We build machines for steep ground and sell them through dealers to councils, orchards and road crews. Their banks are still cut with brushcutters, so the dealers ask for a small remote controlled slope mower.

1. Volume: 200 a year. We cut, form, machine, weld and paint metal ourselves. Foundries, forges, moulders of plastic and rubber, gear cutters and electronics firms supply the rest.
2. It cuts 560 mm in one pass. Cutting height goes from 40 to 90 mm in steps of 10 mm, set by hand without tools.
3. It works on banks of 30° at up to 4 km/h, along, up and down. It stands still when the operator lets go of the stick, with the engine running or stopped.
4. It turns its direction of travel by a right angle within 3 s, on the spot, without tearing the turf.
5. It runs on petrol, with three hours of mowing to a fill. The electrics are 12 V.
6. Height is at most 600 mm, to pass under branches and rails. In plan it stays within 1,150 × 1,150 mm at all times. Mass is at most 125 kg, for van ramps.
7. A stop from the handset, a stop at the mower or a lost radio link stops travel, and stops the blade within 5 s. The engine must not start with the blade driven. The blade's tip stays below 96.5 m/s.
8. It will run into trunks and kerbs at full speed. Engine, cutting gear and covers must survive.
9. Our handset is a product of its own. Its 434 MHz receiver goes inside the mower: 80 × 60 × 36 mm, 94 mm high with its aerial, on two M4 screws 50 mm apart.
10. It works in rain, dust and wet clippings. Dealers change the blade and other wearing parts with hand tools.

---

**What a 30° bank asks**

The pieces add up to about 134 kg, so I size with that.

- Climbing: 134 × 9.81 × sin 30° = 657 N. Rolling resistance of a tenth of the load on the ground adds 114 N. On tyres of 160 mm radius that is 771 × 0.16 = 123 N m at the wheels.
- Power at 4 km/h: 771 × 1.11 = 0.86 kW.
- Tipping: the wheels stand 710 mm apart. With the mass central, its centre may lie 350 / tan 30° = 606 mm high. The whole mower is 600 mm high, so it doesn't tip at rest.
- Collision: ½ × 134 × 1.11² = 83 J.

**Turning without tearing turf**

| Choice | Sized here | Verdict |
|---|---|---|
| Skid steering | In a quarter turn each tyre slides about 0.56 m sideways | Tears the sward |
| Four parallel wheels, turning endlessly | Each turns almost on its contact patch, 5 mm off the axis | Chosen |
| Electric wheel motors | 158 N m at 66 rpm is 1.1 kW, or 91 A at 12 V, through slip rings | Engine coil gives 5 A |
| Hydraulic wheel motors | Two oil lines to each of four endlessly turning legs | Eight rotating oil joints |
| Shaft down each steering axis | Only torque crosses the joint | Chosen |
| A steering motor on each leg | Four angle sensors to keep the wheels parallel | Loses to one motor and one chain |

The body keeps its heading while the wheels swing below it.

**Fitting a blade between four swinging wheels**

The blade's radius is 280 mm. Each wheel swings in a space of 185 mm radius, which leaves 23 mm round the tyre. With about 35 mm between blade and wall, the diagonal comes to 502 mm, or 355 mm each way. The deck is therefore a cross with four hollow corners.

**Steering**

A self-locking worm gearmotor of 45 N m drives one 08B chain round four 24-tooth sprockets from a 13-tooth pinion. That gives 45 × 24/13 × 0.9 = 75 N m rated, 116 N m peak, and 84 × 13/24 = 45.5°/s. Drive torque reacts on the steering: climbing asks 123 × 11/34 = 40 N m, and I estimate 35 N m more for scrub. That uses up the rated torque; only the peak is in hand.

Each sprocket sits on a slit taper bush, so that its wheel can be set parallel. Each leg hangs in one 3208 double-row bearing. On a bank, two downhill wheels share 657 N sideways: 329 × 0.406 = 133 N m. Over load lines 46 mm apart that is 2.9 kN.

**Travel**

The pump turns at 3,000 × 67/106 = 1,896 rpm. At 6 cm³ it delivers 11.4 l/min, and the 32 cm³ motor needs 9.8 l/min at 4 km/h. That leaves 14% for leakage in both. The motor gives 40 N m, so the wheels get 40 × 45/30 × 34/11 × 0.85 = 158 N m, against 123 needed.

Two toothed belts each drive two legs. The pull at the 76 mm motor pulley is 20 / 0.0382 = 524 N, which I don't want to rest on friction. In each leg a 15 mm shaft, a mitre pair, a cross shaft and a 06B chain reach the axle. A greased case shuts in the gears.

**Blade, clutch and stopping**

The blade hangs under the crankshaft. At 3,000 rpm its tip runs at 314 × 0.28 = 88 m/s. Four springs press a dry clutch with 1,290 N: 1,290 × 0.3 × 0.0575 = 22 N m, against the engine's 12.5 N m peak. A hand lever swings 22°, and three rollers on cams press a brake ring down. The ring pushes the clutch plate off and holds the blade.

A sensor allows starting only with the lever out. The stop loop cuts steering and ignition and lets the engine's flywheel brake on. Without a signal the pump springs to neutral.

**Cutting height**

The deck slides on four bars. Two rock shafts, a tie rod and four links keep it level. Deck and blade gear weigh 508 N, and two gas springs carry 500 N. A latch drops into one of six holes.

**Pieces**

| Pieces | Material | Process and what it asks |
|---|---|---|
| Hood, lobe covers | ASA | Vacuum formed: 3° draft, round shoulders; lets radio through |
| Lobe bands | EPDM | Die cut flat, bent cold round the lobe and held by screws |
| Top plate, deck top, portal plates and cheeks | S355 | Laser cut; portals rolled at knee or foot |
| Ring tubes | S235 | Mitre sawn |
| Skirts, walls, aprons, grille | S235 | Laser cut; curved ones rolled to one radius |
| Steering housings, hub tubes | S355 | Turned; bearing seats bored after welding |
| Gear cases, blade holder | 6061-T6 | Milled; turned then milled |
| Motor carrier | 6061-T6 | Laser cut, 8 mm |
| Spindles, leg and cross shafts, axles, sprockets but for the acetal idlers | C45 | Turned; keyseats and teeth milled |
| Guide bars and bushes | C45, acetal | Turned |
| Bumper hoops and rails | S235, zinc plated | Tube bent or rolled |
| Clutch plate, brake ring | S355 | Laser cut |
| Blade | 450 HB wear steel | Laser cut, wings pressed, edges ground |
| Fuel tank | HDPE | Rotationally moulded |

At 200 a year, cut and turned pieces need little tooling. Only the hood, covers and tank need moulds.

**Bought parts, wires and hoses**

Bought: the 4.8 kW engine (at 3,000 rpm it gives 12.5 × 314 = 3.9 kW at most), pump, orbital motor, steering gearmotor, servo, wheels, gas springs, mitre gears, chains, belts, bearings and an 18 Ah battery. The steering motor draws about 11 A and the coil charges 5 A, so steering can run well under half the time.

No wire or hose enters a leg. Looms and hoses hang in loops between deck and frame. The hood's two leads are long enough to stand it aside before unplugging.

**Assembly and service**

1. Weld and coat frame, deck and portals. Fit posts and linkage.
2. Build up the deck from engine to blade, then join it to the frame.
3. Push each leg, with its wheel, up into its housing, then fit its sprocket and pulley on top.
4. Fit the motor carrier, chain and belts, and set the wheels parallel.
5. Fit tank and looms, fill the oil, and close the hood.

Two bolts free the blade. Once the hood is off, a wheel belt lifts off its legs and slips off the motor's pulley through the grille's eye; the rear belt can follow only after the front one. The pump belt is the awkward one: blade, belt tray, shroud, clutch, brake ring and lever must come off first.

**Against the brief**

| Target | Verdict |
|---|---|
| 200 a year | Met by the processes; not costed |
| 560 mm cut; 40–90 mm in tens | Met: 560 mm blade, six latch holes, and a latch drawn by hand |
| 30° at 4 km/h | Torque met, 158 against 123 N m; full speed uphill with leaking oil, tyre grip (0.58 needed) and engine lubrication to be tested |
| Standing still | Missed, with the engine running or stopped: it creeps as the oil leaks past, so park with the wheels across the fall line. The travel drive must get a spring-applied brake, let off only while the engine runs and the stick asks for travel. It must hold more than 657 × 0.16 × 30/45 × 11/34 = 23 N m at the hydraulic motor's shaft, but the motor has only 5 mm free under the hood, so the brake's place and current have to be worked out; how hard it may bite downhill without tipping the mower has to be tested |
| Right angle in 3 s, on the spot | Time met on the flat, 2.0 s; not quite on the spot, as the mower drifts about 70 mm unless the pump turns the wheels back meanwhile, which has to be worked out; on a bank, and for the turf, to be tested |
| Three hours | To be tested: just under 4 l allows a mean of about 2.4 kW at 400 g/kWh |
| 12 V | Met: battery, starter, steering motor, servo and receiver all run on it |
| 600 mm high | Not shown: 600 as drawn, on unloaded tyres; only their sag covers the tolerances, so the loaded height has to be measured before release |
| 1,150 mm in plan | Met: about 1,030 mm over the tyres at the worst heading |
| 125 kg | Missed: about 134 kg, and what must be added makes it more. Question to the buyer: will ramps rated for that do? If not, at least 9 kg must come out, first from the steel of deck and portals, at some cost in collision strength; whether they can spare so much and still take a trunk at full speed has to be tested |
| Stops: travel, and the blade in 5 s | To be tested; on a bank travel is missed, as the mower creeps once its engine stops |
| No start with blade driven | Met by the lever's sensor |
| Tip speed | Met, 88 m/s at 3,000 rpm; the limit lies at 3,290, so the engine is bought with its governor sealed at 3,200 without load, which gives 94 m/s at most |
| Collisions | To be tested; the tyres reach up to 57 mm past the bumpers, so the legs take knocks too |
| Receiver | Met: aerial ends 580 mm up, under plastic |
| Weather | To be tested |
| Hand tools | Met; pump belt slow |

**Weak spots still open**

- The portal clears the tread by 4 mm. A tyre that measures the full 330 mm doesn't fit, and clods may rub. That must be tried in wet clippings; shallower lugs would give more room.
- Steering with the drive held rolls each wheel by 11/34 of the angle: 81 mm of ground in a right angle.
- The four wheels are geared together. If one jams, its shafts, gears and keys can get the motor's whole torque, four times the share they are sized for. Each leg must get a torque limiter, or pieces that bear the whole.
- The oil has only a finned tank in the pump fan's draught. Its temperature on a hot bank must be tested.
- If the whole mower rests on its deck, the front rock shaft reaches about 205 MPa of its 235. A drop may bend it, so it needs a stronger steel; which one has to be worked out from the drop.

The worst one: after any stop while mowing, the operator must walk to the mower and take the blade out before restarting, then let it in by hand beside the running engine. A 12 V actuator must swing the clutch lever from the handset instead; its force and current have to be worked out, and the handset needs a channel for it.

The model that follows has neither the brake nor the actuator yet, nor the changes to legs and rock shaft, and is no lighter. All of these hold up its release, and so does the mass until the buyer has answered.

design.py (build123d, millimetres) builds the pieces and their assembly, and ends with product, the parts list, where each made piece names the folder of its shop programs. Its other words: bodies: what moves as one, the first standing still; joins: how the copies of a body hold; joints: a tree, each at 0 in the pose drawn; stops: copies that meet at the end of a range; loops: pins that close a linkage; couples: gears, screws, belts and cables; followers: pushed along until they touch; rolls: how it runs on the floor; springs: their two ends; cables: drawn only; order: each copy with the way it comes from, and how far; show: about six seconds of the product at work; along: threaded on before the wire is fixed; yearly: how many are made in a year; spec: the ratings, loads, sizes and flows of such a product; drives: what moves each axis; tools: tool points with their payload. Part 1 of 5:

FILE: design.py
"""Radio-controlled slope mower: four parallel wheels that steer endlessly, hydrostatic travel, one 560 mm blade."""
import functools
from collections import defaultdict
from math import acos, asin, atan2, cos, degrees, hypot, pi, radians, sin, sqrt, tan

from build123d import *


# ---------------------------------------------------------------- main sizes
CORNER = 355                      # from the middle to a steering axis, in x and in y
REACH = CORNER * sqrt(2)          # the same along a diagonal
CORNERS = [(-CORNER, -CORNER), (CORNER, -CORNER), (CORNER, CORNER), (-CORNER, CORNER)]
STEER = -15
CUT, CUTS = 70, (40, 50, 60, 70, 80, 90)
LEAD = 0.5                        # lead-in chamfer of turned pieces
EDGE_BREAK = 0.4                  # taken off the open edges of sheet pieces that are too large to tumble; not drawn
SLIP = 0.04                       # taken off a shaft where a keyed hub slides on
KEY_TIGHT = 0.02                  # taken off a keyseat's width (P9)
PRESS = 0.01                      # interference of a bearing on its shaft (m5) and in its bore (M7)

# ---------------------------------------------------------------- standard parts
PITCH = {3: 0.5, 4: 0.7, 5: 0.8, 6: 1, 8: 1.25, 10: 1.5, 12: 1.75}                  # ISO 261
CLEAR = {3: 3.4, 4: 4.5, 5: 5.5, 6: 6.6, 8: 9, 10: 11, 12: 13.5}                     # ISO 273
KEYS = {15: (5, 3, 2.3), 16: (5, 3, 2.3), 20: (6, 3.5, 2.8), 22.2: (4.76, 2.65, 2.25)}    # DIN 6885, and 3/16 inch on the crankshaft: width, depth in shaft, in hub
B608, B6001, B6002, B6204, B6007, B3208 = (8, 22, 7), (12, 28, 8), (15, 32, 9), (20, 47, 14), (35, 62, 14), (40, 80, 30.2)      # bore, outside, width
(ON_6001, IN_6001), (ON_6002, IN_6002), (ON_6204, IN_6204), (ON_6007, IN_6007), (ON_3208, IN_3208) = (
    (bore + PRESS, outside - PRESS) for bore, outside, _ in (B6001, B6002, B6204, B6007, B3208))
CHAIN_06B = dict(pitch=9.525, roller=6.35, inside=5.72, outside=11.2, high=8.2, tooth=5.2)   # ISO 606
CHAIN_08B = dict(pitch=12.7, roller=8.51, inside=7.75, outside=14.5, high=11.8, tooth=7)
BELT_W, BELT_H, BELT_BACK, VEE, VEE_DEEP = 9.7, 8, 2, 38, 11                         # ISO 4183, section SPZ
SMALL_VEE, SMALL_PULLEY = 34, 80                                                     # ISO 4183: the groove's angle up to that datum diameter
BELT_8M = dict(pitch=8, wide=12, land=0.8, back=1.7)                                 # ISO 13050, section G8M; land and back from its cords
GROOVE_8M = dict(deep=3.6, bottom=2.2, flank=17, tip=0.8)                            # its groove, 5.4 wide at the rim: depth, radius, angle, radius
SUNK_HEAD = 13.5                                                                     # ISO 10642 M6
PIVOT_D, PIVOT_L, PIVOT_THREAD, PIVOT_HOLE = 8, 6, 9, 8.2                            # DIN 923 M6 shoulder screw
CLINCH_HOLE, SOCKET_THREAD = 8.7, 16                                                 # self-clinching nut M6; M12 panel socket, IEC 61076-2
GROMMETS = {12: 24, 8: 12, 6.5: 22}                                                  # hose or loom, and the hole that passes its fitting or plug

# ---------------------------------------------------------------- hood
HOOD_Z, HOOD_WALL, DRAFT = 387, 3, 3
WAIST, SEAM, SEAM_HALF, SHOULDER = 277, 392, 105, 18     # hollow side; end of an arm and its half width; edge radius
DOME = [(0, 600), (100, 596), (190, 585), (265, 567), (330, 544), (392, 519), (500, 471)]
WAIST_SAG = (SEAM + SEAM_HALF) / sqrt(2) - WAIST
WAIST_R = ((SEAM - SEAM_HALF) ** 2 / 2 + WAIST_SAG ** 2) / (2 * WAIST_SAG)
LOBE_AT, LOBE_R, LOBE_START, LOBE_FLANK, LOBE_SHOULDER = 510, 88, 380, 5.5, 15
LOBE_TOP = [(330, 538), (392, 513), (440, 499), (502, 490), (560, 485), (630, 481)]
BAND_T, BAND_H, BAND_DROOP, BAND_END, BAND_SCREW_Z, FLANK_SCREW = 6, 32, 60, 116, 404, 40
HOOD_SCREW, HOOD_HOLE, BAND_HOLE = 426, 12, 6      # on each lobe; holes with room for the plastic to grow
BRACKET_T, PAD_RUBBER, PAD_FITTED, SLEEVE_OD, HOOD_SLEEVE_L = 3, 3, 2.4, 10, 6
FILLER, FILLER_FLOOR, FILLER_WELL, FILLER_HOLE = (0, 194), 565, 96, 62
PANEL, PANEL_FLOOR, PANEL_WELL, PANEL_HOLE = (0, -200), 568, (140, 58), 22.3
STOP_BUTTON, KEY_SWITCH = (-42, -200), (42, -200)
PANEL_DRAIN, PANEL_DRAIN_D = (0, -220), 6      # lets the rain out of the well

# ---------------------------------------------------------------- leg: x toward the portal, z from the ground
TYRE_R, TYRE_W, TYRE_X, LUGS, RIM_R = 160, 124, 5, 13, 76
AXLE_Z = TYRE_R
HEAD_END, HEAD_Z, HEAD_TOP, ARM_IN, ARM_OUT, ARM_FOOT = -60, 324, 380, 74, 110, 76
PORTAL_HALF, KNEE_IN, KNEE_OUT, FOOT_R = 60, 32, 34, 48
PLATE_T, CHEEK_T, SKIN_T = 4, 2, 1.2
CROSS_Z, CHAIN_X = 352.5, 85.5        # cross shaft and plane of the portal chain
SMALL_TEETH, WHEEL_TEETH, LEG_TEETH, PINION_TEETH, SPOOL_TEETH = 11, 34, 24, 13, 11
BEVEL_M, BEVEL_TEETH, BEVEL_FACE, BEVEL_BACK, BEVEL_FRONT, BEVEL_TIP, BEVEL_HUB = 2.5, 18, 11, 38, 16.5, 47, 24
CASE_Z, CASE_H, CASE_HALF, CASE_NECK, CASE_THROAT, GEAR_ROOM = HEAD_Z + PLATE_T, 50.5, 38, 27, 25, 66
CASE_TOP, CASE_PORT, BEVEL_NOSE = CASE_Z + CASE_H, 10, BEVEL_FRONT - 0.5
CASE_SCREWS = [(x, y) for x in (-30, 30) for y in (-30, 30)]
SPINDLE_PCD, FLANGE_D, RETAINER_Y, SLIPPER, SLIPPER_SLOT, SKIN_SCREWS = 80, 96, 21.5, (30.5, 262), (12, 40), [(0, 93), (46, 280)]
HUB_X, HUB_TUBE_X, HUB_TUBE_D, WHEEL_PCD, WHEEL_PILOT = -10, 16, 56, 70, 45

# ---------------------------------------------------------------- frame
RING, RING_TUBE, RING_WALL, RING_Z, VENT = 260, 25, 2, 390, 6
LOBE_PLATE_T, LOBE_PLATE_R, TOP_T = 2, 83, 2
RING_CORNER, BULKHEAD_HALF, BULKHEAD_T, WEB_T = RING * sqrt(2), 96, 1.5, 2
TOP_Z = RING_Z + RING_TUBE
TOP_FACE = TOP_Z + TOP_T
HOUSING_D, HOUSING_Z, HOUSING_H, PIVOT_Z = 90, 386, 38, 391      # the last is the underside of the steering bearing
APRON_R, APRON_T, APRON_Z, APRON_FOOT, APRON_HALF = WAIST_R + 6, 1.5, 340, 175, 194
GRILLE_R, GRILLE_Z, GRILLE_T, GRILLE_EYE, GRILLE_SLOT = 171, 441, 1.5, 55, 7      # keeps fingers from the chain and belts
HOSE_RISERS, FUEL_RISER, LOOM_RISERS = [(-157, 17), (-150, 49)], (153, -46), [(-208, -88), (-220, -112)]      # all outside the belts' loops
CHAIN_Z, BELT_Z, CARRIER_Z, CARRIER_T = 434, (454, 468), 478, 8
CARRIER_TOP = CARRIER_Z + CARRIER_T
SPINDLE_TOP = 444
POST, PINION = 205, (211, 0)
POSTS, CHAIN_SLOT = [(0, -POST), (224, -64), (224, 64), (0, POST), (-226, 0)], ((-227.5, 0), (-202, 0))      # the last post slides, and takes up two links
IDLER_POSTS = [POSTS[0], POSTS[3]]
JOCKEY, JOCKEY_SLOT = (76, -46), ((100, -28), (72, -49))      # tightens the front belt; the rear one's is opposite
IDLER_D, LEG_PULLEY_TEETH, MOTOR_PULLEY_TEETH, TRACK, RIM_T, RIM_H = 80, 45, 30, 12.8, 1.2, 3      # a belt's track, and the flange beside it
GEARMOTOR_SCREWS = [(PINION[0] + x, y) for x in (-26, 26) for y in (-26, 26)]
MOTOR_PCD, MOTOR_PILOT = 45, 31.5
TANK, TANK_AT, TANK_R, TANK_WALL, NECK_D, NECK_TOP = (360, 182, 71), (0, 154), 14, 3, 44, 586
TANK_Z = CARRIER_TOP + PAD_FITTED
STRAP_X, STRAP_W, STRAP_T, STRAP_SUNK, STRAP_SCREW = 115, 20, 1.5, 3, 106
OUTLET_Z, OUTLET_HOLE, NECK_BORE = 22, 13, 38      # fuel outlet, in the middle of the tank's front wall
BOX, BOX_AT, BOX_WALL, BOX_LID = (126, 136, 46), (-126, -62), 3, 12
GASKET_T, GASKET_FITTED, LID_SPIGOT = 2, 1.6, 7.2
BOX_SCREWS = [(x, y) for x in (-54, 54) for y in (-59, 59)]
BOARD, BOARD_Z = (104, 96, 1.6), 8
BOARD_HOLES = [(x, y) for x in (-47, 47) for y in (-43, 43)] + [(0, -43)]
SOCKETS, SOCKET_Z, PLUG_END = (-33, -11, 11, 33), 15, 60
RECEIVER_AT, RECEIVER_SCREWS = (55, -120), [(-25, 0), (25, 0)]
SWITCH_SOCKETS, SWITCH_SOCKET_Z, SWITCH_PLUG_END = (-31, 29), 23, 35      # on the receiver, for the leads of stop button and key

# ---------------------------------------------------------------- height linkage
GUIDE = 210
GUIDES = [(-GUIDE, -GUIDE), (GUIDE, -GUIDE), (GUIDE, GUIDE), (-GUIDE, GUIDE)]
GUIDE_D, GUIDE_FOOT_D, SLEEVE_D, BUSH_D, SLEEVE_Z, BUSH_LIP, BUSH_END = 16, 20, 28, 22, 350, 2.5, 4
ROCK_Y, ROCK_Z, ROCK_D, ROCK_HALF = (-247, 185), 363, 16, 185.5      # rear shaft
LIFT_ARM, LIFT_ANGLE, TIE_ARM, TIE_ANGLE, CRANK_X = 65, -9, 45, -84, 166
LINK_T, EAR_T, EAR_H, LINK_W = 5, 6, 20, 20
HANDLE_R, HANDLE_ANGLE, HANDLE_X, QUADRANT_X, LATCH_TRAVEL, LATCH_D, LATCH_HOLE = 92, -16, 114, 121, 8, 8, 8.8
GRIP_END, GRIP_BORE, ROD_END = -40, 60, -12
QUADRANT_GUSSET, QUADRANT_FILLET = 25, 15      # behind the apron
LIFT_SPRINGS, EYE_H = [(215, 146), (-215, -146)], 12

# ---------------------------------------------------------------- deck
DECK_Z, DECK_T, DECK_LIP, SKIRT_T, WALL_T = CUT + 115, 2.5, CUT - 8, 2, 1.5
DECK_UNDER = DECK_Z - DECK_T
DECK_EDGE, SKIRT_R, SKIRT_LEAN, WHEEL_ROOM = 402, 600, 15, 185
HOOP_D, HOOP_WALL, HOOP_R, HOOP_HALF, HOOP_TOP, HOOP_KNEE, HOOP_H, HOOP_LEAN = 20, 1.5, 40, 158, 112, 70, 158, 5
RAIL_D, RAIL_WALL, RAIL_R, RAIL_Y, RAIL_Z = 16, 1.5, 1000, 452, CUT - 2
PEG_D, PEG_L, PEG_AT, PEG_DROOP = 12, 40, 52, 35      # on each leg of a hoop, that far above the rail
LUG_X, LUG_T = HOOP_HALF + HOOP_D / 2, 4
LUG_SCREWS = [(-396, 164), (-411, 106)]
GUARD_R, GUARD_APEX, GUARD_HALF, GUARD_H, GUARD_LIP, GUARD_LIP_T = 250, 388, 135, 108, 35, 2
BATTERY, BATTERY_X, COVER_T, COVER_FOOT = (167, 181, 77), -272, 1.5, 22
COVER_HALF, COVER_H = BATTERY[0] / 2 + 0.4, BATTERY[2] + PAD_FITTED
COVER_SCREWS = [(-100, -60), (-100, 60), (100, -22), (100, 22)]
FUSES_AT, FUSE_SCREWS = (-205, 135), [(0, -15), (0, 15)]
REGULATOR_X, REGULATOR_SCREWS = -142, [(0, -22), (0, 22)]
ENGINE_PCD, ENGINE_BOLTS, CRANK_D, CRANK_BORE, CRANK_END = 203, (90, 210, 330), 22.2, 22.25, 106      # mower engine base, 7/8 inch shaft
CRANK_KEY, FUEL_TAP, BRAKE_COIL = (138.5, 57), (147, -140, 285), (-59, 102, 290)      # middle and length of the key; on the fuel pump; on the flywheel brake
SILENCER, GUARD_T = (-112, -262, 272), 1.5      # middle of its front face; its guard
SILENCER_SCREWS = [(-22, -6), (22, -6)]
PUMP_AT, PUMP_H, PUMP_BOLT, PUMP_SLOT, PUMP_BELT_Z, CRANK_PULLEY, PUMP_PULLEY = (0, 270), 104, 62, 16, 162, 67, 106
TRUNNION_Z, SERVO_Y, HORN, HORN_X = 235, 205, 30, 56
SERVO_SCREWS = [(x, SERVO_Y + y) for x in (98, 124) for y in (-12, 12)]
OIL_AT, OIL_SCREWS, SPIGOT_Y = (-117, 268), [(0, -18), (0, 18)], 212
SUCTION_Z, INLET, DRAIN = 198, (-14, 222), (-14, 250)      # the tank's outlet; x and z of the pump's charge inlet and case drain
PUMP_PORTS, PORT_Z, FERRULE, MOTOR_PORTS, MOTOR_FITTING = [(-26, -62), (0, -82)], DECK_Z + 89, 40, (69, 92), 62
TRAY_HALF, TRAY_Y, TRAY_Z, TRAY_T = 63, (112.5, 340), 143, 1.2      # belt cover
COMBS, COMB_Y, COMB_T, COMB_SCREW = (-40, 50), 145, 8, 9
COMB_WAYS = dict(sensor=(4, 204), servo=(5, 213), solenoid=(3, 222), starter=(8, 235))      # each cable's diameter and height
TRAY_SCREWS = [(x, y) for x in (-78, 78) for y in (135, 315)]

# ---------------------------------------------------------------- blade and clutch
BLADE_D, BLADE_W, BLADE_T, BLADE_BOLT, BLADE_PILOT, BLADE_FILLET, EDGE_ANGLE, EDGE_FROM = 560, 60, 4, 49, 70, 20, 28, 170
WING, WING_ANGLE, WING_BEND, WING_SLANT = 22, 25, 12, 16      # width, angle, inner radius, and the fold's slant in plan
DRIVER_Z, DRIVER_TOP, CRANK_SHOULDER, DISC_Z, DISC_D, DISC_T, LINING_T, LINING_ID = 90, 136, 172, 120, 130, 8, 4, 100
CLUTCH_D, CLUTCH_T = 176, 5
CLUTCH_Z = DISC_Z - LINING_T - CLUTCH_T
HOLDER_D, HOLDER_TOP, HOLDER_PRESS, SPRING_R, SPRING_SEAT, DOWEL_R = 120, 107, 0.03, 46, 80, 42      # the bearing, of clearance C3, stays tight in the warm holder
BRAKE_GAP, BRAKE_LINING_T, BRAKE_T, BRAKE_BORE = 2, 3, 5, 136      # the gap is what the clutch lining may wear
BRAKE_Z = CLUTCH_Z + CLUTCH_T + BRAKE_GAP + BRAKE_LINING_T
BRAKE_POSTS, BRAKE_POST_D, BRAKE_POST_Z = [(125, 45), (125, 225)], 12, 105      # radius and direction
RELEASE, RELEASE_SWING = -20, 22      # direction of the lever with the blade in, and its swing
RELEASE_Z, RELEASE_T, RELEASE_ARM, ROLLERS, ROLLER_R, ROLLER_Z, LOBE_W = 133, 18, 16, (60, 180, 300), 77, 143, 18
CAM_R, CAM_T, CAM_HALF, CAM_RAMP = 76.5, 6, 20, [(-13, 0), (8, 3.6), (15, 3.2)]      # rise along the cam; past its crest the lever stays
LEVER_T, LEVER_IN, LEVER_OUT, LEVER_GRIP, LEVER_GRIP_Z, LEVER_SCREWS = 6, 122, 154, 252, 253, (130, 146)
SENSOR, SENSOR_GAP, SENSOR_L, SENSOR_EAR, SENSOR_EAR_T = (138, 204), 2, 50, 25, 3      # radius and height
SHROUD, SHROUD_Z, SHROUD_T, SHROUD_NOTCH = (-112, 158, -112, 110), 99, 2, (55, 150)      # its inner faces; half width and sill of the belt's way
SHROUD_SCREWS = [(x, y) for x in (SHROUD[0] - 13, SHROUD[1] + 13) for y in (-70, 70)]


# ================================================================ sketches and tools that many pieces share
UP = (Align.CENTER, Align.CENTER, Align.MIN)
DOWN = (Align.CENTER, Align.CENTER, Align.MAX)


def polar(r, angle, about=(0, 0)):
    return about[0] + r * cos(radians(angle)), about[1] + r * sin(radians(angle))


def turned_by(point, angle):
    return polar(hypot(*point), degrees(atan2(point[1], point[0])) + angle)


def contour(steps, lead=LEAD, bore=False):
    """(radius, z) along steps of (diameter, end), from z = 0, with a lead-in on each edge that stands out."""
    way, points, start = (-1 if bore else 1), [], 0
    for k, (d, end) in enumerate(steps):
        before = way * (d - steps[k - 1][0]) if k else 9
        after = way * (d - steps[k + 1][0]) if k + 1 < len(steps) else 9
        r = d / 2
        points += [(r - way * lead, start), (r, start + lead)] if before > 3 * lead else [(r, start)]
        points += [(r, end - lead), (r - way * lead, end)] if after > 3 * lead else [(r, end)]
        start = end
    return points


def section(outside, inside=None, lead=LEAD):
    """Half section of a turned piece, in the XZ plane."""
    bore = contour(inside, lead, True) if inside else [(0, 0), (0, outside[-1][1])]
    return half_section(contour(outside, lead) + bore[::-1])


def half_section(points):
    return Plane.XZ * Face(Wire.make_polygon(points))


def tapped(size, depth):
    """A blind thread below z = 0, with its tap drill three pitches deeper."""
    core, end = (size - PITCH[size]) / 2, depth + 3 * PITCH[size]
    return Solid.revolve(half_section([(0, 0), (size / 2, 0), (size / 2, -depth), (core, -depth), (core, -end), (0, -end - 0.6 * core)]), 360, Axis.Z)


def keyseat(d, at, length, tight=KEY_TIGHT):
    """A round-ended seat on the +x side of a shaft, its middle at z = at."""
    width, deep, _ = KEYS[d]
    with BuildPart(mode=Mode.PRIVATE) as seat:
        with BuildSketch(Plane.YZ.offset(d / 2 - deep)):
            with Locations((0, at)):
                SlotOverall(length, width - tight, rotation=90)
        extrude(amount=width)
    return seat.part


def keyway(d):
    width, _, deep = KEYS[d]
    return Face(Wire.make_polygon([(0, -width / 2), (d / 2 + deep, -width / 2), (d / 2 + deep, width / 2), (0, width / 2)]))


def vee_slope(pitch_d):
    """A belt's flanks close as it bends, so a small pulley has the sharper groove."""
    return tan(radians((SMALL_VEE if pitch_d <= SMALL_PULLEY else VEE) / 2))


def vee(pitch_d, z):
    top, bottom = pitch_d / 2 + BELT_BACK, BELT_W / 2 - VEE_DEEP * vee_slope(pitch_d)
    return half_section([(top, z - BELT_W / 2), (top + 1, z), (top, z + BELT_W / 2), (top - VEE_DEEP, z + bottom), (top - VEE_DEEP, z - bottom)])


def pitch_radius(chain, teeth):
    return chain["pitch"] / 2 / sin(pi / teeth)


def tooth_sizes(chain, teeth):
    """Radii of the pitch circle, the roller seat and the tips."""
    return pitch_radius(chain, teeth), chain["roller"] / 2 + 0.1, pitch_radius(chain, teeth) + 0.35 * chain["roller"]


def sprocket_outline(chain, teeth):
    """ISO 606 teeth, with a roller seat on +x: each flank is an arc about the next seat."""
    r, seat, tip = tooth_sizes(chain, teeth)
    flank, step = chain["pitch"] - seat, 360 / teeth
    tip_at = step - degrees(acos((r * r + tip * tip - flank * flank) / (2 * r * tip)))
    root, crest = polar(seat, 90 + step / 2, (r, 0)), polar(tip, tip_at)
    about = Vector(polar(r, step))
    middle = tuple(about + ((Vector(root) + Vector(crest)) / 2 - about).normalized() * flank)[:2]
    flip = lambda p: (p[0], -p[1])
    arcs = [(flip(crest), flip(middle), flip(root)), (flip(root), (r - seat, 0), root), (root, middle, crest), (crest, polar(tip, step / 2), polar(tip, step - tip_at))]
    return Face(Wire([Edge.make_three_point_arc(*(turned_by(p, k * step) for p in arc)) for k in range(teeth) for arc in arcs]))


def wraps(wheels):
    """For wheels (x, y, r) in anticlockwise order, r negative outside the loop: where the run meets each one, and how far it turns there."""
    normals = []
    for (x0, y0, r0), (x1, y1, r1) in zip(wheels, wheels[1:] + wheels[:1]):
        normals.append(degrees(atan2(y1 - y0, x1 - x0) - acos((r0 - r1) / hypot(x1 - x0, y1 - y0))))
    return [(a, (b - a) % 360 if w[2] > 0 else -((a - b) % 360)) for w, a, b in zip(wheels, normals[-1:] + normals, normals)]


def run(wheels, out=0.0):
    """Arcs and straights of a belt or chain, that much outside its pitch line."""
    arcs = [[polar(r + out, a + turn * k / 2, (x, y)) for k in range(3)] for (x, y, r), (a, turn) in zip(wheels, wraps(wheels))]
    return [e for arc, after in zip(arcs, arcs[1:] + arcs[:1]) for e in (Edge.make_three_point_arc(*arc), Edge.make_line(arc[2], after[0]))]


def rollers(chain, wheels, teeth):
    """Every roller of a closed chain, and the angle at which each sprocket meets them."""
    edges = run(wheels)
    links = [e.length / chain["pitch"] for e in edges]
    fixed = {2 * k: abs(turn) * z / 360 for k, (z, (_, turn)) in enumerate(zip(teeth, wraps(wheels))) if z}
    free = sum(n for k, n in enumerate(links) if k not in fixed)
    count = 2 * round((free + sum(fixed.values())) / 2)
    links = [fixed.get(k, n * (count - sum(fixed.values())) / free) for k, n in enumerate(links)]
    points, phases, done = [], [], 0
    for k, (edge, n) in enumerate(zip(edges, links)):
        here = [edge @ ((j + 0.5 - done) / n) for j in range(count) if done <= j + 0.5 < done + n]
        if k % 2 == 0:
            (x, y, r), step = wheels[k // 2], 360 / (teeth[k // 2] or 1)
            phases.append(degrees(atan2((edge @ 0).Y - y, (edge @ 0).X - x)) + (0.5 - done) % 1 * (step if r > 0 else -step))
        points, done = points + here, done + n
    return points, phases


def bent(points, thickness, radii):
    """Section of bent sheet: points run along one face, the metal lies to their left, radii are the inner ones."""
    corners = [Vector(p) for p in points]
    ways = [(b - a).normalized() for a, b in zip(corners, corners[1:])]
    sides = []
    for off in (0, thickness):
        left = [Vector(-w.Y, w.X) * off for w in ways]
        edges, at = [], corners[0] + left[0]
        for k, radius in enumerate(radii):
            turn = ways[k].cross(ways[k + 1]).Z
            back = (radius + (thickness if turn > 0 else 0)) * tan(radians(ways[k].get_angle(ways[k + 1])) / 2)
            a, b = corners[k + 1] - ways[k] * back + left[k], corners[k + 1] + ways[k + 1] * back + left[k + 1]
            edges, at = edges + [Edge.make_line(at, a), Edge.make_tangent_arc(a, ways[k], b)], b
        sides.append(edges + [Edge.make_line(at, corners[-1] + left[-1])])
    ends = [Edge.make_line(sides[0][0] @ 0, sides[1][0] @ 0), Edge.make_line(sides[0][-1] @ 1, sides[1][-1] @ 1)]
    return Face(Wire(sides[0] + sides[1] + ends))


def bar_outline(a, b, r0, r1):
    """Outline round two eyes."""
    return Face(Wire(run([(*a, r0), (*b, r1)])))


def slot_between(a, b, width):
    return bar_outline(a, b, width / 2, width / 2)


def shell_of(radius, place, within, near):
    """The part of a cylinder's face that lies within a solid, nearest to a point: one face of a rolled sheet."""
    tube = place * Solid.make_cylinder(radius, 1200, Plane.XY.offset(-600))
    return min((f for f in tube.intersect(within).faces() if f.geom_type == GeomType.CYLINDER and abs((f.radius or 0) - radius) < 1e-3), key=lambda f: (f.center() - Vector(near)).length)


# ================================================================ runs of the chains and belts
PORTAL_RUN = [(CROSS_Z, 0, pitch_radius(CHAIN_06B, SMALL_TEETH)), (SLIPPER[1], SLIPPER[0], -12 - CHAIN_06B["high"] / 2), (AXLE_Z, 0, pitch_radius(CHAIN_06B, WHEEL_TEETH))]
PORTAL_ROLLERS, (CROSS_PHASE, _, AXLE_PHASE) = rollers(CHAIN_06B, PORTAL_RUN, (SMALL_TEETH, 0, WHEEL_TEETH))
LEG_R, SPOOL_R = pitch_radius(CHAIN_08B, LEG_TEETH), pitch_radius(CHAIN_08B, SPOOL_TEETH)
STEERING_RUN = [(*CORNERS[0], LEG_R), (*POSTS[0], -SPOOL_R), (*CORNERS[1], LEG_R), (*POSTS[1], SPOOL_R), (*PINION, -pitch_radius(CHAIN_08B, PINION_TEETH)),
                (*POSTS[2], SPOOL_R), (*CORNERS[2], LEG_R), (*POSTS[3], -SPOOL_R), (*CORNERS[3], LEG_R), (*POSTS[4], -SPOOL_R)]
STEERING_ROLLERS, PHASES = rollers(CHAIN_08B, STEERING_RUN, [z for wheel in (LEG_TEETH, LEG_TEETH, PINION_TEETH, LEG_TEETH, LEG_TEETH) for z in (wheel, SPOOL_TEETH)])
LEG_PHASES, PINION_PHASE, SPOOL_PHASES = [PHASES[k] for k in (0, 2, 6, 8)], PHASES[4], PHASES[1::2]
LEG_PULLEY, MOTOR_PULLEY = (teeth * BELT_8M["pitch"] / pi for teeth in (LEG_PULLEY_TEETH, MOTOR_PULLEY_TEETH))
IDLER_R = IDLER_D / 2 + BELT_8M["back"]
WHEEL_BELT = [(*CORNERS[0], LEG_PULLEY / 2), (*POSTS[0], -IDLER_R), (*CORNERS[1], LEG_PULLEY / 2), (*JOCKEY, -IDLER_R), (0, 0, MOTOR_PULLEY / 2)]
PUMP_BELT = [(0, 0, CRANK_PULLEY / 2), (*PUMP_AT, PUMP_PULLEY / 2)]

# the lift arms' tips and the feet of their links, from a rock shaft: (y, z)
LIFT_TIP = polar(LIFT_ARM, LIFT_ANGLE)
LINK_FOOT = (LIFT_TIP[0], DECK_Z + EAR_H - ROCK_Z)
LINK_L = LIFT_TIP[1] - LINK_FOOT[1]


def rock_angle(cut):
    """How far the rock shafts turn to bring the deck from its drawn height to this one."""
    y, z = LINK_FOOT[0], LINK_FOOT[1] + cut - CUT
    return degrees(atan2(z, y) + acos((LIFT_ARM ** 2 + y * y + z * z - LINK_L ** 2) / (2 * LIFT_ARM * hypot(y, z)))) - LIFT_ANGLE


# ================================================================ hood
def crown_line(rows):
    ends = [Vector(1, 0), Vector(rows[-1]) - Vector(rows[-2])]
    return Edge.make_spline([Vector(p) for p in rows], tangents=ends if rows[0][0] == 0 else None)


def under_crown(rows, inset):
    """Half section of all that lies under a crown line, lowered by inset square to it."""
    line = crown_line(rows)
    points = [line @ (k / 14) + (line % (k / 14)).rotate(Axis.Z, -90) * inset for k in range(15)]
    top = Edge.make_spline(points, tangents=[line % 0, line % 1])
    rest = Wire.make_polygon([points[-1], (points[-1].X, 300), (points[0].X, 300), points[0]], close=False)
    return Plane.XZ * Face(Wire([top, *rest.edges()]))


def on_lobe(r):
    """The plane that touches a lobe's top at that distance along its arm."""
    line, t = crown_line(LOBE_TOP), 0.5
    for _ in range(8):
        t += (r - (line @ t).X) / line.length
    return Plane(((line @ t).X, 0, (line @ t).Y), x_dir=((line % t).X, 0, (line % t).Y), z_dir=(-(line % t).Y, 0, (line % t).X))


HOOD_WASHER = on_lobe(HOOD_SCREW).offset(0.6)
HOOD_SEAT = HOOD_WASHER.offset(-HOOD_SLEEVE_L)


def on_hood(point):
    """The hood is built with its arms along x and y."""
    return turned_by(point, -45)


@functools.cache
def hood_body(inset, drop=0):
    lean = tan(radians(DRAFT))
    with BuildPart(mode=Mode.PRIVATE) as body:
        revolve(under_crown(DOME, inset), Axis.Z)
        with Locations((0, 0, HOOD_Z - drop)):
            Box(2 * SEAM + 60, 2 * SEAM + 60, 300, align=UP, mode=Mode.INTERSECT)
        with Locations((0, 0, HOOD_Z - 50)), PolarLocations(WAIST + WAIST_R, 4, 45):
            Cone(WAIST_R + inset - 50 * lean, WAIST_R + inset + 250 * lean, 300, align=UP, mode=Mode.SUBTRACT)
        fillet([side.edges().sort_by(Axis.Z)[-1] for side in body.faces().filter_by(GeomType.CONE)], SHOULDER - inset)
        for at, floor, length, width in ((FILLER, FILLER_FLOOR, FILLER_WELL, FILLER_WELL), (PANEL, PANEL_FLOOR, *PANEL_WELL)):
            with BuildPart(mode=Mode.SUBTRACT) as well:
                with BuildSketch(Pos(*on_hood(at), floor - inset) * Rot(0, 0, -45)):
                    if length > width:
                        SlotOverall(length + 1.7 * inset, width + 1.7 * inset)
                    else:
                        Circle(width / 2 + 0.85 * inset)
                extrude(amount=45, taper=-10)
                fillet(well.edges().group_by(Axis.Z)[0], 2 + inset)
            fillet([e for e in body.edges(Select.NEW) if e.bounding_box().max.Z > floor + 5], 5 - inset)
    return body.part


def make_hood():
    """Vacuum formed: a dome with four arms, a well for the filler cap and one for the stop button and key."""
    with BuildPart() as hood:
        add(hood_body(0))
        add(hood_body(HOOD_WALL, 10), mode=Mode.SUBTRACT)
        Box(2 * SEAM, 2 * SEAM, 1400, mode=Mode.INTERSECT)
        with Locations((*on_hood(FILLER), FILLER_FLOOR)):
            Cylinder(FILLER_HOLE / 2, 20, mode=Mode.SUBTRACT)
        with Locations(*[(*on_hood(at), PANEL_FLOOR) for at in (STOP_BUTTON, KEY_SWITCH)]):      # 22 mm panel holes, IEC 60947-5-1
            Cylinder(PANEL_HOLE / 2, 20, mode=Mode.SUBTRACT)
        with Locations((*on_hood(PANEL_DRAIN), PANEL_FLOOR)):
            Cylinder(PANEL_DRAIN_D / 2, 20, mode=Mode.SUBTRACT)
    return hood.part


def lobe_plan(r, start):
    """A round nose and two straight flanks that widen toward the hood."""
    x, y = polar(r, 90 - LOBE_FLANK, (LOBE_AT, 0))
    wide = y + (x - start) * tan(radians(LOBE_FLANK))
    flanks = Wire.make_polygon([(x, -y), (start, -wide), (start, wide), (x, y)], close=False)
    return Face(Wire([Edge.make_three_point_arc((x, y), (LOBE_AT + r, 0), (x, -y)), *flanks.edges()]))


def band_screws(r):
    """The nose screw and the two flank screws of a lobe, r from its middle; z points out."""
    nose = Plane((LOBE_AT + r, 0, BAND_SCREW_Z), x_dir=(0, 0, 1), z_dir=(1, 0, 0))
    sides = [Pos(LOBE_AT, 0) * Rot(0, 0, s * (90 - LOBE_FLANK)) * Pos(-LOBE_AT, s * FLANK_SCREW) * nose.location for s in (1, -1)]
    return [nose.location, *sides]


@functools.cache
def lobe_body(inset, drop=0):
    lean = tan(radians(DRAFT))
    with BuildPart(mode=Mode.PRIVATE) as body:
        loft([Pos(0, 0, HOOD_Z + h) * lobe_plan(LOBE_R - inset - h * lean, LOBE_START - 30) for h in (-drop, 180)], ruled=True)
        revolve(Rot(0, 0, 180) * under_crown(LOBE_TOP, inset), Axis.Z, mode=Mode.INTERSECT)
        fillet([e for e in body.edges() if e.bounding_box().min.Z > HOOD_Z + 20 and e.bounding_box().max.X > LOBE_START], LOBE_SHOULDER - inset)
    return body.part


def make_lobe_cover():
    with BuildPart() as cover:
        add(lobe_body(0))
        add(lobe_body(HOOD_WALL, 10), mode=Mode.SUBTRACT)
        split(bisect_by=Plane.YZ.offset(LOBE_START))
        with Locations(*band_screws(LOBE_R)):
            Cylinder(BAND_HOLE / 2, 20, mode=Mode.SUBTRACT)
        with Locations(HOOD_WASHER):
            Cylinder(HOOD_HOLE / 2, 20, mode=Mode.SUBTRACT)
    return cover.part


def make_lap_bead():
    """Adhesive that fills the lap of hood and lobe cover, so that they lift off as one."""
    with BuildPart() as bead:
        with Locations((LOBE_START + 1, 0, HOOD_Z + 5)):
            Box(SEAM - LOBE_START - 2, 3 * SEAM_HALF, 200, align=(Align.MIN, Align.CENTER, Align.MIN))
        add(hood_body(HOOD_WALL, 10), mode=Mode.INTERSECT)
        add(lobe_body(0), mode=Mode.SUBTRACT)
    return bead.part


def make_lobe_band():
    """Rubber rubbing strip; its ends droop to the hood's lower edge."""
    with BuildPart() as band:
        with BuildSketch(Plane.XY.offset(HOOD_Z)):
            add(lobe_plan(LOBE_R - 1 + BAND_T, LOBE_START))
            add(lobe_plan(LOBE_R - 1, LOBE_START - 10), mode=Mode.SUBTRACT)
        extrude(amount=BAND_H)
        for side, flank in zip((1, -1), band_screws(LOBE_R)[1:]):
            low, end = HOOD_Z - BAND_SCREW_Z, side * (FLANK_SCREW - BAND_END)
            with BuildSketch(flank):
                with BuildLine():
                    TangentArc((low + BAND_H, end + side * BAND_DROOP), (low + 6, end), tangent=(0, -side))
                    Polyline((low + 6, end), (low - 5, end), (low - 5, end - side * 40), (40, end - side * 40), (40, end + side * BAND_DROOP), (low + BAND_H, end + side * BAND_DROOP))
                make_face()
            extrude(amount=15, both=True, mode=Mode.SUBTRACT)
        with Locations(*band_screws(LOBE_R)):
            Cylinder(BAND_HOLE / 2, 20, mode=Mode.SUBTRACT)
    return band.part


# ================================================================ portal
def foot_outline(half, top):
    """The portal's arm seen along the axle, its lower corners round."""
    inset = PORTAL_HALF - half
    with BuildSketch(mode=Mode.PRIVATE) as foot:
        with Locations((0, ARM_FOOT + inset)):
            Rectangle(2 * half, top - ARM_FOOT - inset, align=(Align.CENTER, Align.MIN))
        fillet(foot.vertices().group_by(Axis.Y)[0], FOOT_R - inset)
    return foot.sketch


def make_portal_plate():
    """The wheel side of the portal: end of the head, its floor, and the arm."""
    with BuildPart() as plate:
        line = [(HEAD_END, HEAD_TOP - SKIN_T), (HEAD_END, HEAD_Z), (ARM_IN, HEAD_Z), (ARM_IN, ARM_FOOT)]
        extrude(Plane.XZ * bent(line, PLATE_T, (PLATE_T, KNEE_IN)), PORTAL_HALF, both=True)
        extrude(Plane.YZ * foot_outline(PORTAL_HALF - CHEEK_T, 400), 200, both=True, mode=Mode.INTERSECT)
        with BuildSketch(Plane.YZ.offset(ARM_IN)):
            with Locations((0, AXLE_Z)):
                Circle(HUB_TUBE_D / 2 + 0.1)
            with Locations(*SKIN_SCREWS):
                Circle(CLEAR[6] / 2)
            add(slot_between(*[(-y, SLIPPER[1]) for y in SLIPPER_SLOT], CLEAR[6]))      # the chain's slipper slides here
        extrude(amount=PLATE_T, mode=Mode.SUBTRACT)
        with Locations(*[Pos(x, y, HEAD_Z) * Rot(180, 0, 0) for x, y in CASE_SCREWS]):      # for ISO 10642 M6: nothing hangs over the tyre
            CounterSinkHole(CLEAR[6] / 2, SUNK_HEAD / 2, depth=PLATE_T, counter_sink_angle=90)
    return plate.part


def make_portal_cheeks():
    """Both L-shaped sides of the portal, in one strip that is rolled round the foot."""
    top, out = HEAD_TOP - SKIN_T, ARM_OUT - SKIN_T
    with BuildPart() as cheeks:
        with BuildSketch(Plane.XZ) as side:
            Polygon((HEAD_END, HEAD_Z), (ARM_IN, HEAD_Z), (ARM_IN, ARM_FOOT), (out, ARM_FOOT), (out, top), (HEAD_END, top), align=None)
            for corner, radius in (((ARM_IN, HEAD_Z), KNEE_IN), ((out, top), KNEE_OUT - SKIN_T), ((HEAD_END, HEAD_Z), 2 * PLATE_T)):
                fillet(side.vertices().sort_by_distance(corner)[0], radius)
        extrude(amount=PORTAL_HALF, both=True)
        line = [(-PORTAL_HALF, 400), (-PORTAL_HALF, ARM_FOOT), (PORTAL_HALF, ARM_FOOT), (PORTAL_HALF, 400)]
        extrude(Plane.YZ * bent(line, CHEEK_T, [FOOT_R - CHEEK_T] * 2), 200, both=True, mode=Mode.INTERSECT)
    return cheeks.part


SPINDLE_SCREWS = [polar(SPINDLE_PCD / 2, 45 + 90 * k) for k in range(4)]
SKIN_END = 0.15      # cap and skin meet on the steering axis


def make_portal_cap():
    """Closes the head behind the spindle."""
    with BuildPart() as cap:
        with BuildSketch():
            with Locations((HEAD_END, 0)):
                Rectangle(-SKIN_END - HEAD_END, 2 * PORTAL_HALF, align=(Align.MIN, Align.CENTER))
            Circle(FLANGE_D / 2 + 0.5, mode=Mode.SUBTRACT)
        extrude(amount=SKIN_T)
    return cap.part


def make_portal_skin():
    """Top and outer face of the portal; it slides off past the spindle, to reach the chain."""
    with BuildPart() as skin:
        extrude(Plane.XZ * bent([(ARM_OUT, ARM_FOOT), (ARM_OUT, HEAD_TOP), (SKIN_END, HEAD_TOP)], SKIN_T, [KNEE_OUT - SKIN_T]), PORTAL_HALF, both=True)
        extrude(Plane.YZ * foot_outline(PORTAL_HALF, 400), 200, both=True, mode=Mode.INTERSECT)
        with BuildSketch(Plane.XY.offset(HEAD_TOP)):
            Circle(FLANGE_D / 2 + 0.5)
        extrude(amount=-SKIN_T, mode=Mode.SUBTRACT)
    return skin.part


# ================================================================ inside a leg
ARM_FACE = ARM_IN + PLATE_T
SKIN_BOSS = dict(outside=[(12, ARM_OUT - SKIN_T - ARM_FACE)])
HUB_TUBE_L = ARM_FACE - HUB_TUBE_X
HUB_TUBE = dict(outside=[(HUB_TUBE_D, HUB_TUBE_L)], inside=[(IN_6204, B6204[2]), (41, HUB_TUBE_L - B6204[2]), (IN_6204, HUB_TUBE_L)])
AXLE_X, AXLE_END = HUB_X + 0.5, 101
AXLE = dict(outside=[(d, x - AXLE_X) for d, x in ((20 - SLIP, HUB_TUBE_X), (ON_6204, HUB_TUBE_X + B6204[2]), (25, ARM_FACE - B6204[2]), (ON_6204, ARM_FACE), (20 - SLIP, AXLE_END - 0.5))])
AXLE_L, AXLE_KEY = AXLE["outside"][-1][1], 22
AXLE_KEYS = [(z, 2 * AXLE_KEY) for z in (0, AXLE_L)]      # middle and length of each keyseat; these run out at the ends
WHEEL_HUB = dict(outside=[(WHEEL_PILOT - 0.2, -HUB_X), (90, 10 - HUB_X), (27, HUB_TUBE_X - HUB_X)], inside=[(20, HUB_TUBE_X - HUB_X)])
WHEEL_BOLTS = [polar(WHEEL_PCD / 2, 45 + 90 * k) for k in range(4)]
HUB_HOLES, SPROCKET_HOLES, LIGHTENING = [polar(33, 90 * k) for k in range(4)], [polar(34, 60 * k) for k in range(6)], 16
CROSS_END, SHAFT_D, COLLAR_D = 96, B6002[0], 18
CROSS_SHAFT = dict(outside=[(d, x - BEVEL_FRONT) for d, x in ((SHAFT_D - SLIP, BEVEL_BACK), (ON_6002, BEVEL_BACK + B6002[2]), (COLLAR_D, ARM_IN - B6002[2]), (ON_6002, ARM_IN), (SHAFT_D - SLIP, CROSS_END - 0.5))])
CROSS_KEYS = [(11, 20), (ARM_IN + 10.5 - BEVEL_FRONT, 20)]
LEG_SHAFT_Z, PULLEY_Z, PULLEY_TOP = CROSS_Z + BEVEL_FRONT, BELT_Z[0] - TRACK / 2 - RIM_T, BELT_Z[1] + TRACK / 2
LOW_BEARING_TOP = CROSS_Z + BEVEL_BACK + B6002[2]
LEG_SHAFT = dict(outside=[(d, z - LEG_SHAFT_Z) for d, z in ((SHAFT_D - SLIP, CROSS_Z + BEVEL_BACK), (ON_6002, LOW_BEARING_TOP), (COLLAR_D, SPINDLE_TOP - B6002[2]), (ON_6002, SPINDLE_TOP), (SHAFT_D - SLIP, PULLEY_TOP - 0.5))])
LEG_KEYS = [CROSS_KEYS[0], (PULLEY_TOP - 14.5 - LEG_SHAFT_Z, 25)]
SPINDLE_Z, FLANGE_TOP, PIVOT_TOP = CASE_TOP - 4.5, CASE_TOP + 6, PIVOT_Z + B3208[2]
SPINDLE = dict(outside=[(d, z - SPINDLE_Z) for d, z in ((GEAR_ROOM - SLIP, CASE_TOP), (FLANGE_D, FLANGE_TOP), (60, PIVOT_Z - 2), (48, PIVOT_Z), (ON_3208, PIVOT_TOP), (B3208[0] - SLIP, SPINDLE_TOP))],
               inside=[(d, z - SPINDLE_Z) for d, z in ((56, CASE_TOP + 1), (IN_6002, LOW_BEARING_TOP), (25, SPINDLE_TOP - B6002[2]), (IN_6002, SPINDLE_TOP))])
SPACER = dict(outside=[(17, 5)], inside=[(12.2, 5)])
SLIPPER_L, SLIPPER_BORE = 15, 14      # the sleeve is wide enough to stand on both sides of its slot
SLIPPER_SLEEVE = dict(outside=[(SLIPPER_BORE - 0.2, SLIPPER_L)], inside=[(6.4, SLIPPER_L)])
SLIPPER_BLOCK = dict(outside=[(24, SLIPPER_L - 0.2)], inside=[(SLIPPER_BORE, SLIPPER_L - 0.2)])


def sprocket_blank(chain, teeth, before, at, after, bore):
    """Hub steps before and after a toothed rim whose middle lies at z = at."""
    rim = (2 * tooth_sizes(chain, teeth)[2], at + chain["tooth"] / 2)
    return dict(outside=[*before[:-1], (before[-1], at - chain["tooth"] / 2), rim, *after], inside=[(bore, (after or [rim])[-1][1])])


SMALL_SPROCKET = sprocket_blank(CHAIN_06B, SMALL_TEETH, [23.5], CHAIN_X - ARM_IN, [(23.5, CROSS_END - ARM_IN)], SHAFT_D)
WHEEL_SPROCKET = sprocket_blank(CHAIN_06B, WHEEL_TEETH, [(28, 1.5), 40], CHAIN_X - ARM_FACE, [(40, AXLE_END - ARM_FACE)], 20)
PINION_Z = CHAIN_Z - CHAIN_08B["tooth"] / 2
STEERING_PINION = dict(outside=[(2 * tooth_sizes(CHAIN_08B, PINION_TEETH)[2], CHAIN_08B["tooth"]), (36, 28)], inside=[(20, 28)])
LEG_SPROCKET_L, TAPER, TAPER_SMALL, TAPER_SCREW, TAPER_SLIT = 12, 4, 46, 31, 5
LEG_SPROCKET_Z = CHAIN_Z + CHAIN_08B["tooth"] / 2 - LEG_SPROCKET_L
TAPER_FLANGE, TAPER_L = (LEG_SPROCKET_Z + LEG_SPROCKET_L + h - PIVOT_TOP for h in (1, 4.5))
JACK_HOLES = [polar(TAPER_SCREW, a) for a in (135, 315)]


def taper_radius(z):
    return TAPER_SMALL / 2 + (z - PIVOT_TOP) * tan(radians(TAPER))


LEG_SPROCKET = [*contour([(76, CHAIN_Z - CHAIN_08B["tooth"] / 2 - LEG_SPROCKET_Z), (2 * tooth_sizes(CHAIN_08B, LEG_TEETH)[2], LEG_SPROCKET_L)]),
                (taper_radius(LEG_SPROCKET_Z + LEG_SPROCKET_L), LEG_SPROCKET_L), (taper_radius(LEG_SPROCKET_Z), 0)]
TAPER_BUSH = [(taper_radius(PIVOT_TOP), 0), (taper_radius(PIVOT_TOP + TAPER_FLANGE), TAPER_FLANGE), (TAPER_SCREW + 6, TAPER_FLANGE), (TAPER_SCREW + 6, TAPER_L),
              *contour([(B3208[0] - SLIP - 2 * PRESS, TAPER_L)], bore=True)[::-1]]


def belt_track(pitch_d, z):
    """The steps of a toothed pulley's flange and rim, with the belt's middle at that height."""
    rim = pitch_d - 2 * BELT_8M["land"]
    return [(rim + 2 * RIM_H, z - TRACK / 2), (rim, z + TRACK / 2)]


LEG_PULLEY_L = PULLEY_TOP - SPINDLE_TOP
LEG_PULLEY_BLANKS = [dict(outside=[(d, z - SPINDLE_TOP) for d, z in [(BEVEL_HUB, PULLEY_Z), *steps]], inside=[(SHAFT_D, LEG_PULLEY_L)])
                     for steps in ([*belt_track(LEG_PULLEY, BELT_Z[0]), (30, PULLEY_TOP)], [(30, BELT_Z[0] + TRACK / 2), *belt_track(LEG_PULLEY, BELT_Z[1])])]
PULLEY_HOLES, PULLEY_HOLE = [polar(33, 60 * k + 30) for k in range(6)], 24      # a key reaches the taper bush through them


def make_skin_boss():
    with BuildPart() as boss:
        revolve(section(**SKIN_BOSS), Axis.Z)
        with Locations(Rot(180, 0, 0)):
            add(tapped(6, 14), mode=Mode.SUBTRACT)
    return boss.part


def make_hub_tube():
    with BuildPart() as tube:
        revolve(section(**HUB_TUBE), Axis.Z)
    return tube.part


def case_plan():
    with BuildSketch(mode=Mode.PRIVATE) as plan:
        side = [(-CASE_HALF, CASE_HALF), (CASE_HALF + 3, CASE_HALF), (CASE_HALF + 14, CASE_NECK), (ARM_IN, CASE_NECK)]
        Polygon(*side, *[(x, -y) for x, y in side[::-1]], align=None)
        fillet([v for v in plan.vertices() if abs(v.Y) == CASE_NECK and v.X < ARM_IN], 12)
        fillet(plan.vertices().group_by(Axis.X)[0], 6)
    return plan.face()


def make_gear_case():
    """Greased room of the bevel pair, with the seats of the spindle and of the cross shaft's bearings."""
    cross = CROSS_Z - CASE_Z
    with BuildPart() as case:
        extrude(case_plan(), CASE_H, dir=(0, 0, 1))
        revolve(half_section([(0, 0), (GEAR_ROOM / 2, 0), (GEAR_ROOM / 2, CASE_H - LEAD), (GEAR_ROOM / 2 + LEAD, CASE_H), (0, CASE_H)]), Axis.Z, mode=Mode.SUBTRACT)
        seat = half_section([(0, 0), (CASE_THROAT / 2, 0), (CASE_THROAT / 2, BEVEL_BACK), (IN_6002 / 2, BEVEL_BACK), (IN_6002 / 2, ARM_IN - LEAD), (IN_6002 / 2 + LEAD, ARM_IN), (0, ARM_IN)])
        revolve(Pos(0, 0, cross) * Rot(0, 90, 0) * seat, Axis((0, 0, cross), (1, 0, 0)), mode=Mode.SUBTRACT)
        with Locations(*[(x, y, CASE_H) for x, y in SPINDLE_SCREWS]):
            add(tapped(6, 16), mode=Mode.SUBTRACT)
        with Locations(*[Pos(x, y, 0) * Rot(180, 0, 0) for x, y in CASE_SCREWS]):
            add(tapped(6, 14), mode=Mode.SUBTRACT)
        with Locations(*[Pos(ARM_IN, y, cross) * Rot(0, 90, 0) for y in (-RETAINER_Y, RETAINER_Y)]):
            add(tapped(5, 13), mode=Mode.SUBTRACT)
        with Locations(Pos(0, 0, cross) * Rot(0, -90, 0)):      # for the bevel gear's screw, and for grease
            Cylinder(CASE_PORT / 2, CASE_HALF, align=UP, mode=Mode.SUBTRACT)
    return case.part


def make_spindle():
    with BuildPart() as spindle:
        revolve(section(**SPINDLE), Axis.Z)
        with Locations(*[(x, y, FLANGE_TOP - SPINDLE_Z) for x, y in SPINDLE_SCREWS]):      # for ISO 10642 M6
            CounterSinkHole(CLEAR[6] / 2, SUNK_HEAD / 2, depth=FLANGE_TOP - CASE_TOP, counter_sink_angle=90)
    return spindle.part


def make_leg_shaft():
    with BuildPart() as shaft:
        revolve(section(**LEG_SHAFT), Axis.Z)
        add([keyseat(SHAFT_D, *key) for key in LEG_KEYS], mode=Mode.SUBTRACT)
        with Locations((0, 0, LEG_SHAFT["outside"][-1][1]), Rot(180, 0, 0)):
            add(tapped(5, 12), mode=Mode.SUBTRACT)
    return shaft.part


def make_cross_shaft():
    with BuildPart() as shaft:
        revolve(section(**CROSS_SHAFT), Axis.Z)
        add([keyseat(SHAFT_D, *key) for key in CROSS_KEYS], mode=Mode.SUBTRACT)
        with Locations((0, 0, CROSS_SHAFT["outside"][-1][1]), Rot(180, 0, 0)):
            add(tapped(5, 12), mode=Mode.SUBTRACT)
    return shaft.part


def make_axle():
    with BuildPart() as axle:
        revolve(section(**AXLE), Axis.Z)
        add([keyseat(20, *key) for key in AXLE_KEYS], mode=Mode.SUBTRACT)
        with Locations((0, 0, AXLE_L), Rot(180, 0, 0)):
            add(tapped(8, 20), mode=Mode.SUBTRACT)
    return axle.part


def make_wheel_hub():
    with BuildPart() as hub:
        revolve(section(**WHEEL_HUB), Axis.Z)
        extrude(keyway(20), 40, both=True, mode=Mode.SUBTRACT)
        with Locations(*WHEEL_BOLTS):
            Hole(10 / 2)
        with Locations(*HUB_HOLES):
            Hole(LIGHTENING / 2)
    return hub.part


def toothed(blank, chain, teeth, bore=None):
    """A turned blank, its teeth milled and its keyway broached."""
    with BuildPart() as sprocket:
        revolve(blank, Axis.Z)
        with BuildSketch():
            Circle(tooth_sizes(chain, teeth)[2] + 5)
            add(sprocket_outline(chain, teeth), mode=Mode.SUBTRACT)
            if bore:
                add(keyway(bore))
        extrude(amount=40, both=True, mode=Mode.SUBTRACT)
    return sprocket.part


def make_small_sprocket():
    return toothed(section(**SMALL_SPROCKET), CHAIN_06B, SMALL_TEETH, SHAFT_D)

def make_wheel_sprocket():
    with BuildPart() as sprocket:
        add(toothed(section(**WHEEL_SPROCKET), CHAIN_06B, WHEEL_TEETH, 20))
        with Locations(*SPROCKET_HOLES):
            Hole(LIGHTENING / 2)
    return sprocket.part


def make_steering_pinion():
    return toothed(section(**STEERING_PINION), CHAIN_08B, PINION_TEETH, 20)


def make_steering_sprocket():
    with BuildPart() as sprocket:
        add(toothed(half_section(LEG_SPROCKET), CHAIN_08B, LEG_TEETH))
        with Locations((0, TAPER_SCREW), (0, -TAPER_SCREW)):
            Hole(5 / 2)
    return sprocket.part


def make_taper_bush():
    """Two screws draw the slit cone into the sprocket; moved to the tapped holes, they jack it out, so that the wheel can be set parallel."""
    with BuildPart() as bush:
        revolve(half_section(TAPER_BUSH), Axis.Z)
        with Locations((0, TAPER_SCREW), (0, -TAPER_SCREW)):
            Hole(CLEAR[5] / 2)
        with Locations(*JACK_HOLES):
            Hole(5 / 2)
        Box(40, TAPER_SLIT, 60, align=(Align.MIN, Align.CENTER, Align.CENTER), mode=Mode.SUBTRACT)
    return bush.part


def rim_radius(teeth):
    return teeth * BELT_8M["pitch"] / 2 / pi - BELT_8M["land"]


def groove_centre(teeth):
    """Radius of the middle of a belt groove's round bottom."""
    return rim_radius(teeth) - GROOVE_8M["deep"] + GROOVE_8M["bottom"]


def pulley_outline(teeth):
    """ISO 13050 G8M grooves, one of them on +x: a round bottom, two flanks that open outward, and round tips."""
    groove = bar_outline((0, 0), (GROOVE_8M["deep"], 0), GROOVE_8M["bottom"], GROOVE_8M["bottom"] + GROOVE_8M["deep"] * sin(radians(GROOVE_8M["flank"])))
    with BuildSketch(mode=Mode.PRIVATE) as outline:
        Circle(rim_radius(teeth))
        with PolarLocations(groove_centre(teeth), teeth):
            add(groove, mode=Mode.SUBTRACT)
        fillet([v for v in outline.vertices() if hypot(v.X, v.Y) > groove_centre(teeth) + 1], GROOVE_8M["tip"])
    return outline.sketch


def toothed_pulley(blank, teeth, z, holes=()):
    """A turned blank; its grooves are milled down to the flange, whose face lies at z, and its keyway is broached."""
    with BuildPart() as pulley:
        revolve(section(**blank), Axis.Z)
        with BuildSketch(Plane.XY.offset(z)):
            Circle(rim_radius(teeth) + 2 * RIM_H)
            add(pulley_outline(teeth), mode=Mode.SUBTRACT)
        extrude(amount=TRACK, mode=Mode.SUBTRACT)
        extrude(keyway(blank["inside"][0][0]), 40, both=True, mode=Mode.SUBTRACT)
        if holes:
            with Locations(*holes):
                Hole(PULLEY_HOLE / 2)
    return pulley.part


LEG_TRACKS = [z - TRACK / 2 - SPINDLE_TOP for z in BELT_Z]


def make_leg_pulley():
    return toothed_pulley(LEG_PULLEY_BLANKS[0], LEG_PULLEY_TEETH, LEG_TRACKS[0], PULLEY_HOLES)


def make_rear_leg_pulley():
    """For the upper belt."""
    return toothed_pulley(LEG_PULLEY_BLANKS[1], LEG_PULLEY_TEETH, LEG_TRACKS[1], PULLEY_HOLES)


def make_spacer():
    with BuildPart() as spacer:
        revolve(section(**SPACER), Axis.Z)
    return spacer.part


def make_slipper_sleeve():
    with BuildPart() as sleeve:
        revolve(section(**SLIPPER_SLEEVE), Axis.Z)
    return sleeve.part


def make_chain_slipper():
    with BuildPart() as slipper:
        revolve(section(**SLIPPER_BLOCK), Axis.Z)
    return slipper.part


HOUSING = dict(outside=[(HOUSING_D, HOUSING_H)], inside=[(IN_3208, PIVOT_TOP - HOUSING_Z), (72, HOUSING_H)])
BORE_CLIP = (83.5, 2.5, 2.65)      # DIN 472 80: groove, thickness, groove's width
CLIP_GROOVE = (PIVOT_Z - BORE_CLIP[2] - HOUSING_Z, PIVOT_Z - HOUSING_Z)
SLEEVE_L = TOP_FACE - SLEEVE_Z
GUIDE_SLEEVE = dict(outside=[(SLEEVE_D, SLEEVE_L)], inside=[(BUSH_D, SLEEVE_L)])
BUSH_L, CIRCLIP = BUSH_END + SLEEVE_L + BUSH_LIP, (21, 1.2, 1.3)      # DIN 471 22: groove, thickness, groove's width
GUIDE_BUSH = dict(outside=[(BUSH_D + 0.06, BUSH_L - BUSH_LIP), (SLEEVE_D, BUSH_L)], inside=[(GUIDE_D, BUSH_L)])
GUIDE_TOP = TOP_FACE + BUSH_LIP + CUT - CUTS[0]
GUIDE_BAR = dict(outside=[(GUIDE_FOOT_D, SLEEVE_Z - BUSH_END - (CUTS[-1] - CUT) - DECK_Z), (GUIDE_D - 0.2, GUIDE_TOP - DECK_Z)])
SPOOL_L, SPOOL_HUB, POST_COLLAR = 24, 30, 449
SPOOL_Z = CHAIN_Z - SPOOL_L / 2 - 0.5
POST_FOOT = SPOOL_Z - 0.3 - TOP_FACE
SPOOL_POST = dict(outside=[(d, z - TOP_FACE) for d, z in ((16 - 0.1, SPOOL_Z + SPOOL_L + 0.3), (20, CARRIER_Z))])
IDLER_POST = dict(outside=[(d, z - TOP_FACE) for d, z in ((16 - 0.1, SPOOL_Z + SPOOL_L + 0.3), (20, POST_COLLAR - 1), (17, POST_COLLAR), (ON_6001, CARRIER_Z))])
SPOOL = sprocket_blank(CHAIN_08B, SPOOL_TEETH, [SPOOL_HUB], CHAIN_Z - SPOOL_Z, [(SPOOL_HUB, SPOOL_L)], 16)
THRUST_RING = dict(outside=[(26, POST_FOOT)], inside=[(16, POST_FOOT)])
IDLER_TOP = sum(BELT_Z) - POST_COLLAR      # the bearings lie evenly about the two belts, so that an idler turned over takes the upper one
IDLER = dict(outside=[(d, z - PULLEY_Z) for d, z in ((IDLER_D + 2 * RIM_H, BELT_Z[0] + TRACK / 2 + RIM_T), (40, IDLER_TOP))],
             inside=[(d, z - PULLEY_Z) for d, z in ((IN_6001, POST_COLLAR + B6001[2]), (24, IDLER_TOP - B6001[2]), (IN_6001, IDLER_TOP))])
STUD_Z = POST_COLLAR - 0.3
JOCKEY_STUD = dict(outside=[(d, z - STUD_Z) for d, z in ((ON_6001, IDLER_TOP), (17, IDLER_TOP + 1), (24, CARRIER_Z))])
JOCKEYS, HOOD_SLEEVE = [JOCKEY, turned_by(JOCKEY, 180)], dict(outside=[(SLEEVE_OD, HOOD_SLEEVE_L)], inside=[(6.4, HOOD_SLEEVE_L)])
MOTOR_PULLEY_BLANK = dict(outside=belt_track(MOTOR_PULLEY, RIM_T + TRACK / 2), inside=[(16, RIM_T + TRACK)])
MOTOR_SCREWS = [polar(MOTOR_PCD / 2, 90 + 120 * k) for k in range(3)]


def make_ring_tube():
    with BuildPart() as tube:
        with BuildSketch(Plane.YZ):
            RectangleRounded(RING_TUBE, RING_TUBE, 2 * RING_WALL)
            RectangleRounded(RING_TUBE - 2 * RING_WALL, RING_TUBE - 2 * RING_WALL, RING_WALL, mode=Mode.SUBTRACT)
        extrude(amount=RING, both=True)
        for side in (1, -1):
            split(bisect_by=Plane((side * (RING - RING_TUBE / 2), 0, 0), z_dir=(-side, -1, 0)))
        with Locations(Pos(0, RING_TUBE / 2, 0) * Rot(90, 0, 0)):      # vent for welding and coating
            Cylinder(VENT / 2, 3 * RING_WALL, mode=Mode.SUBTRACT)
    return tube.part
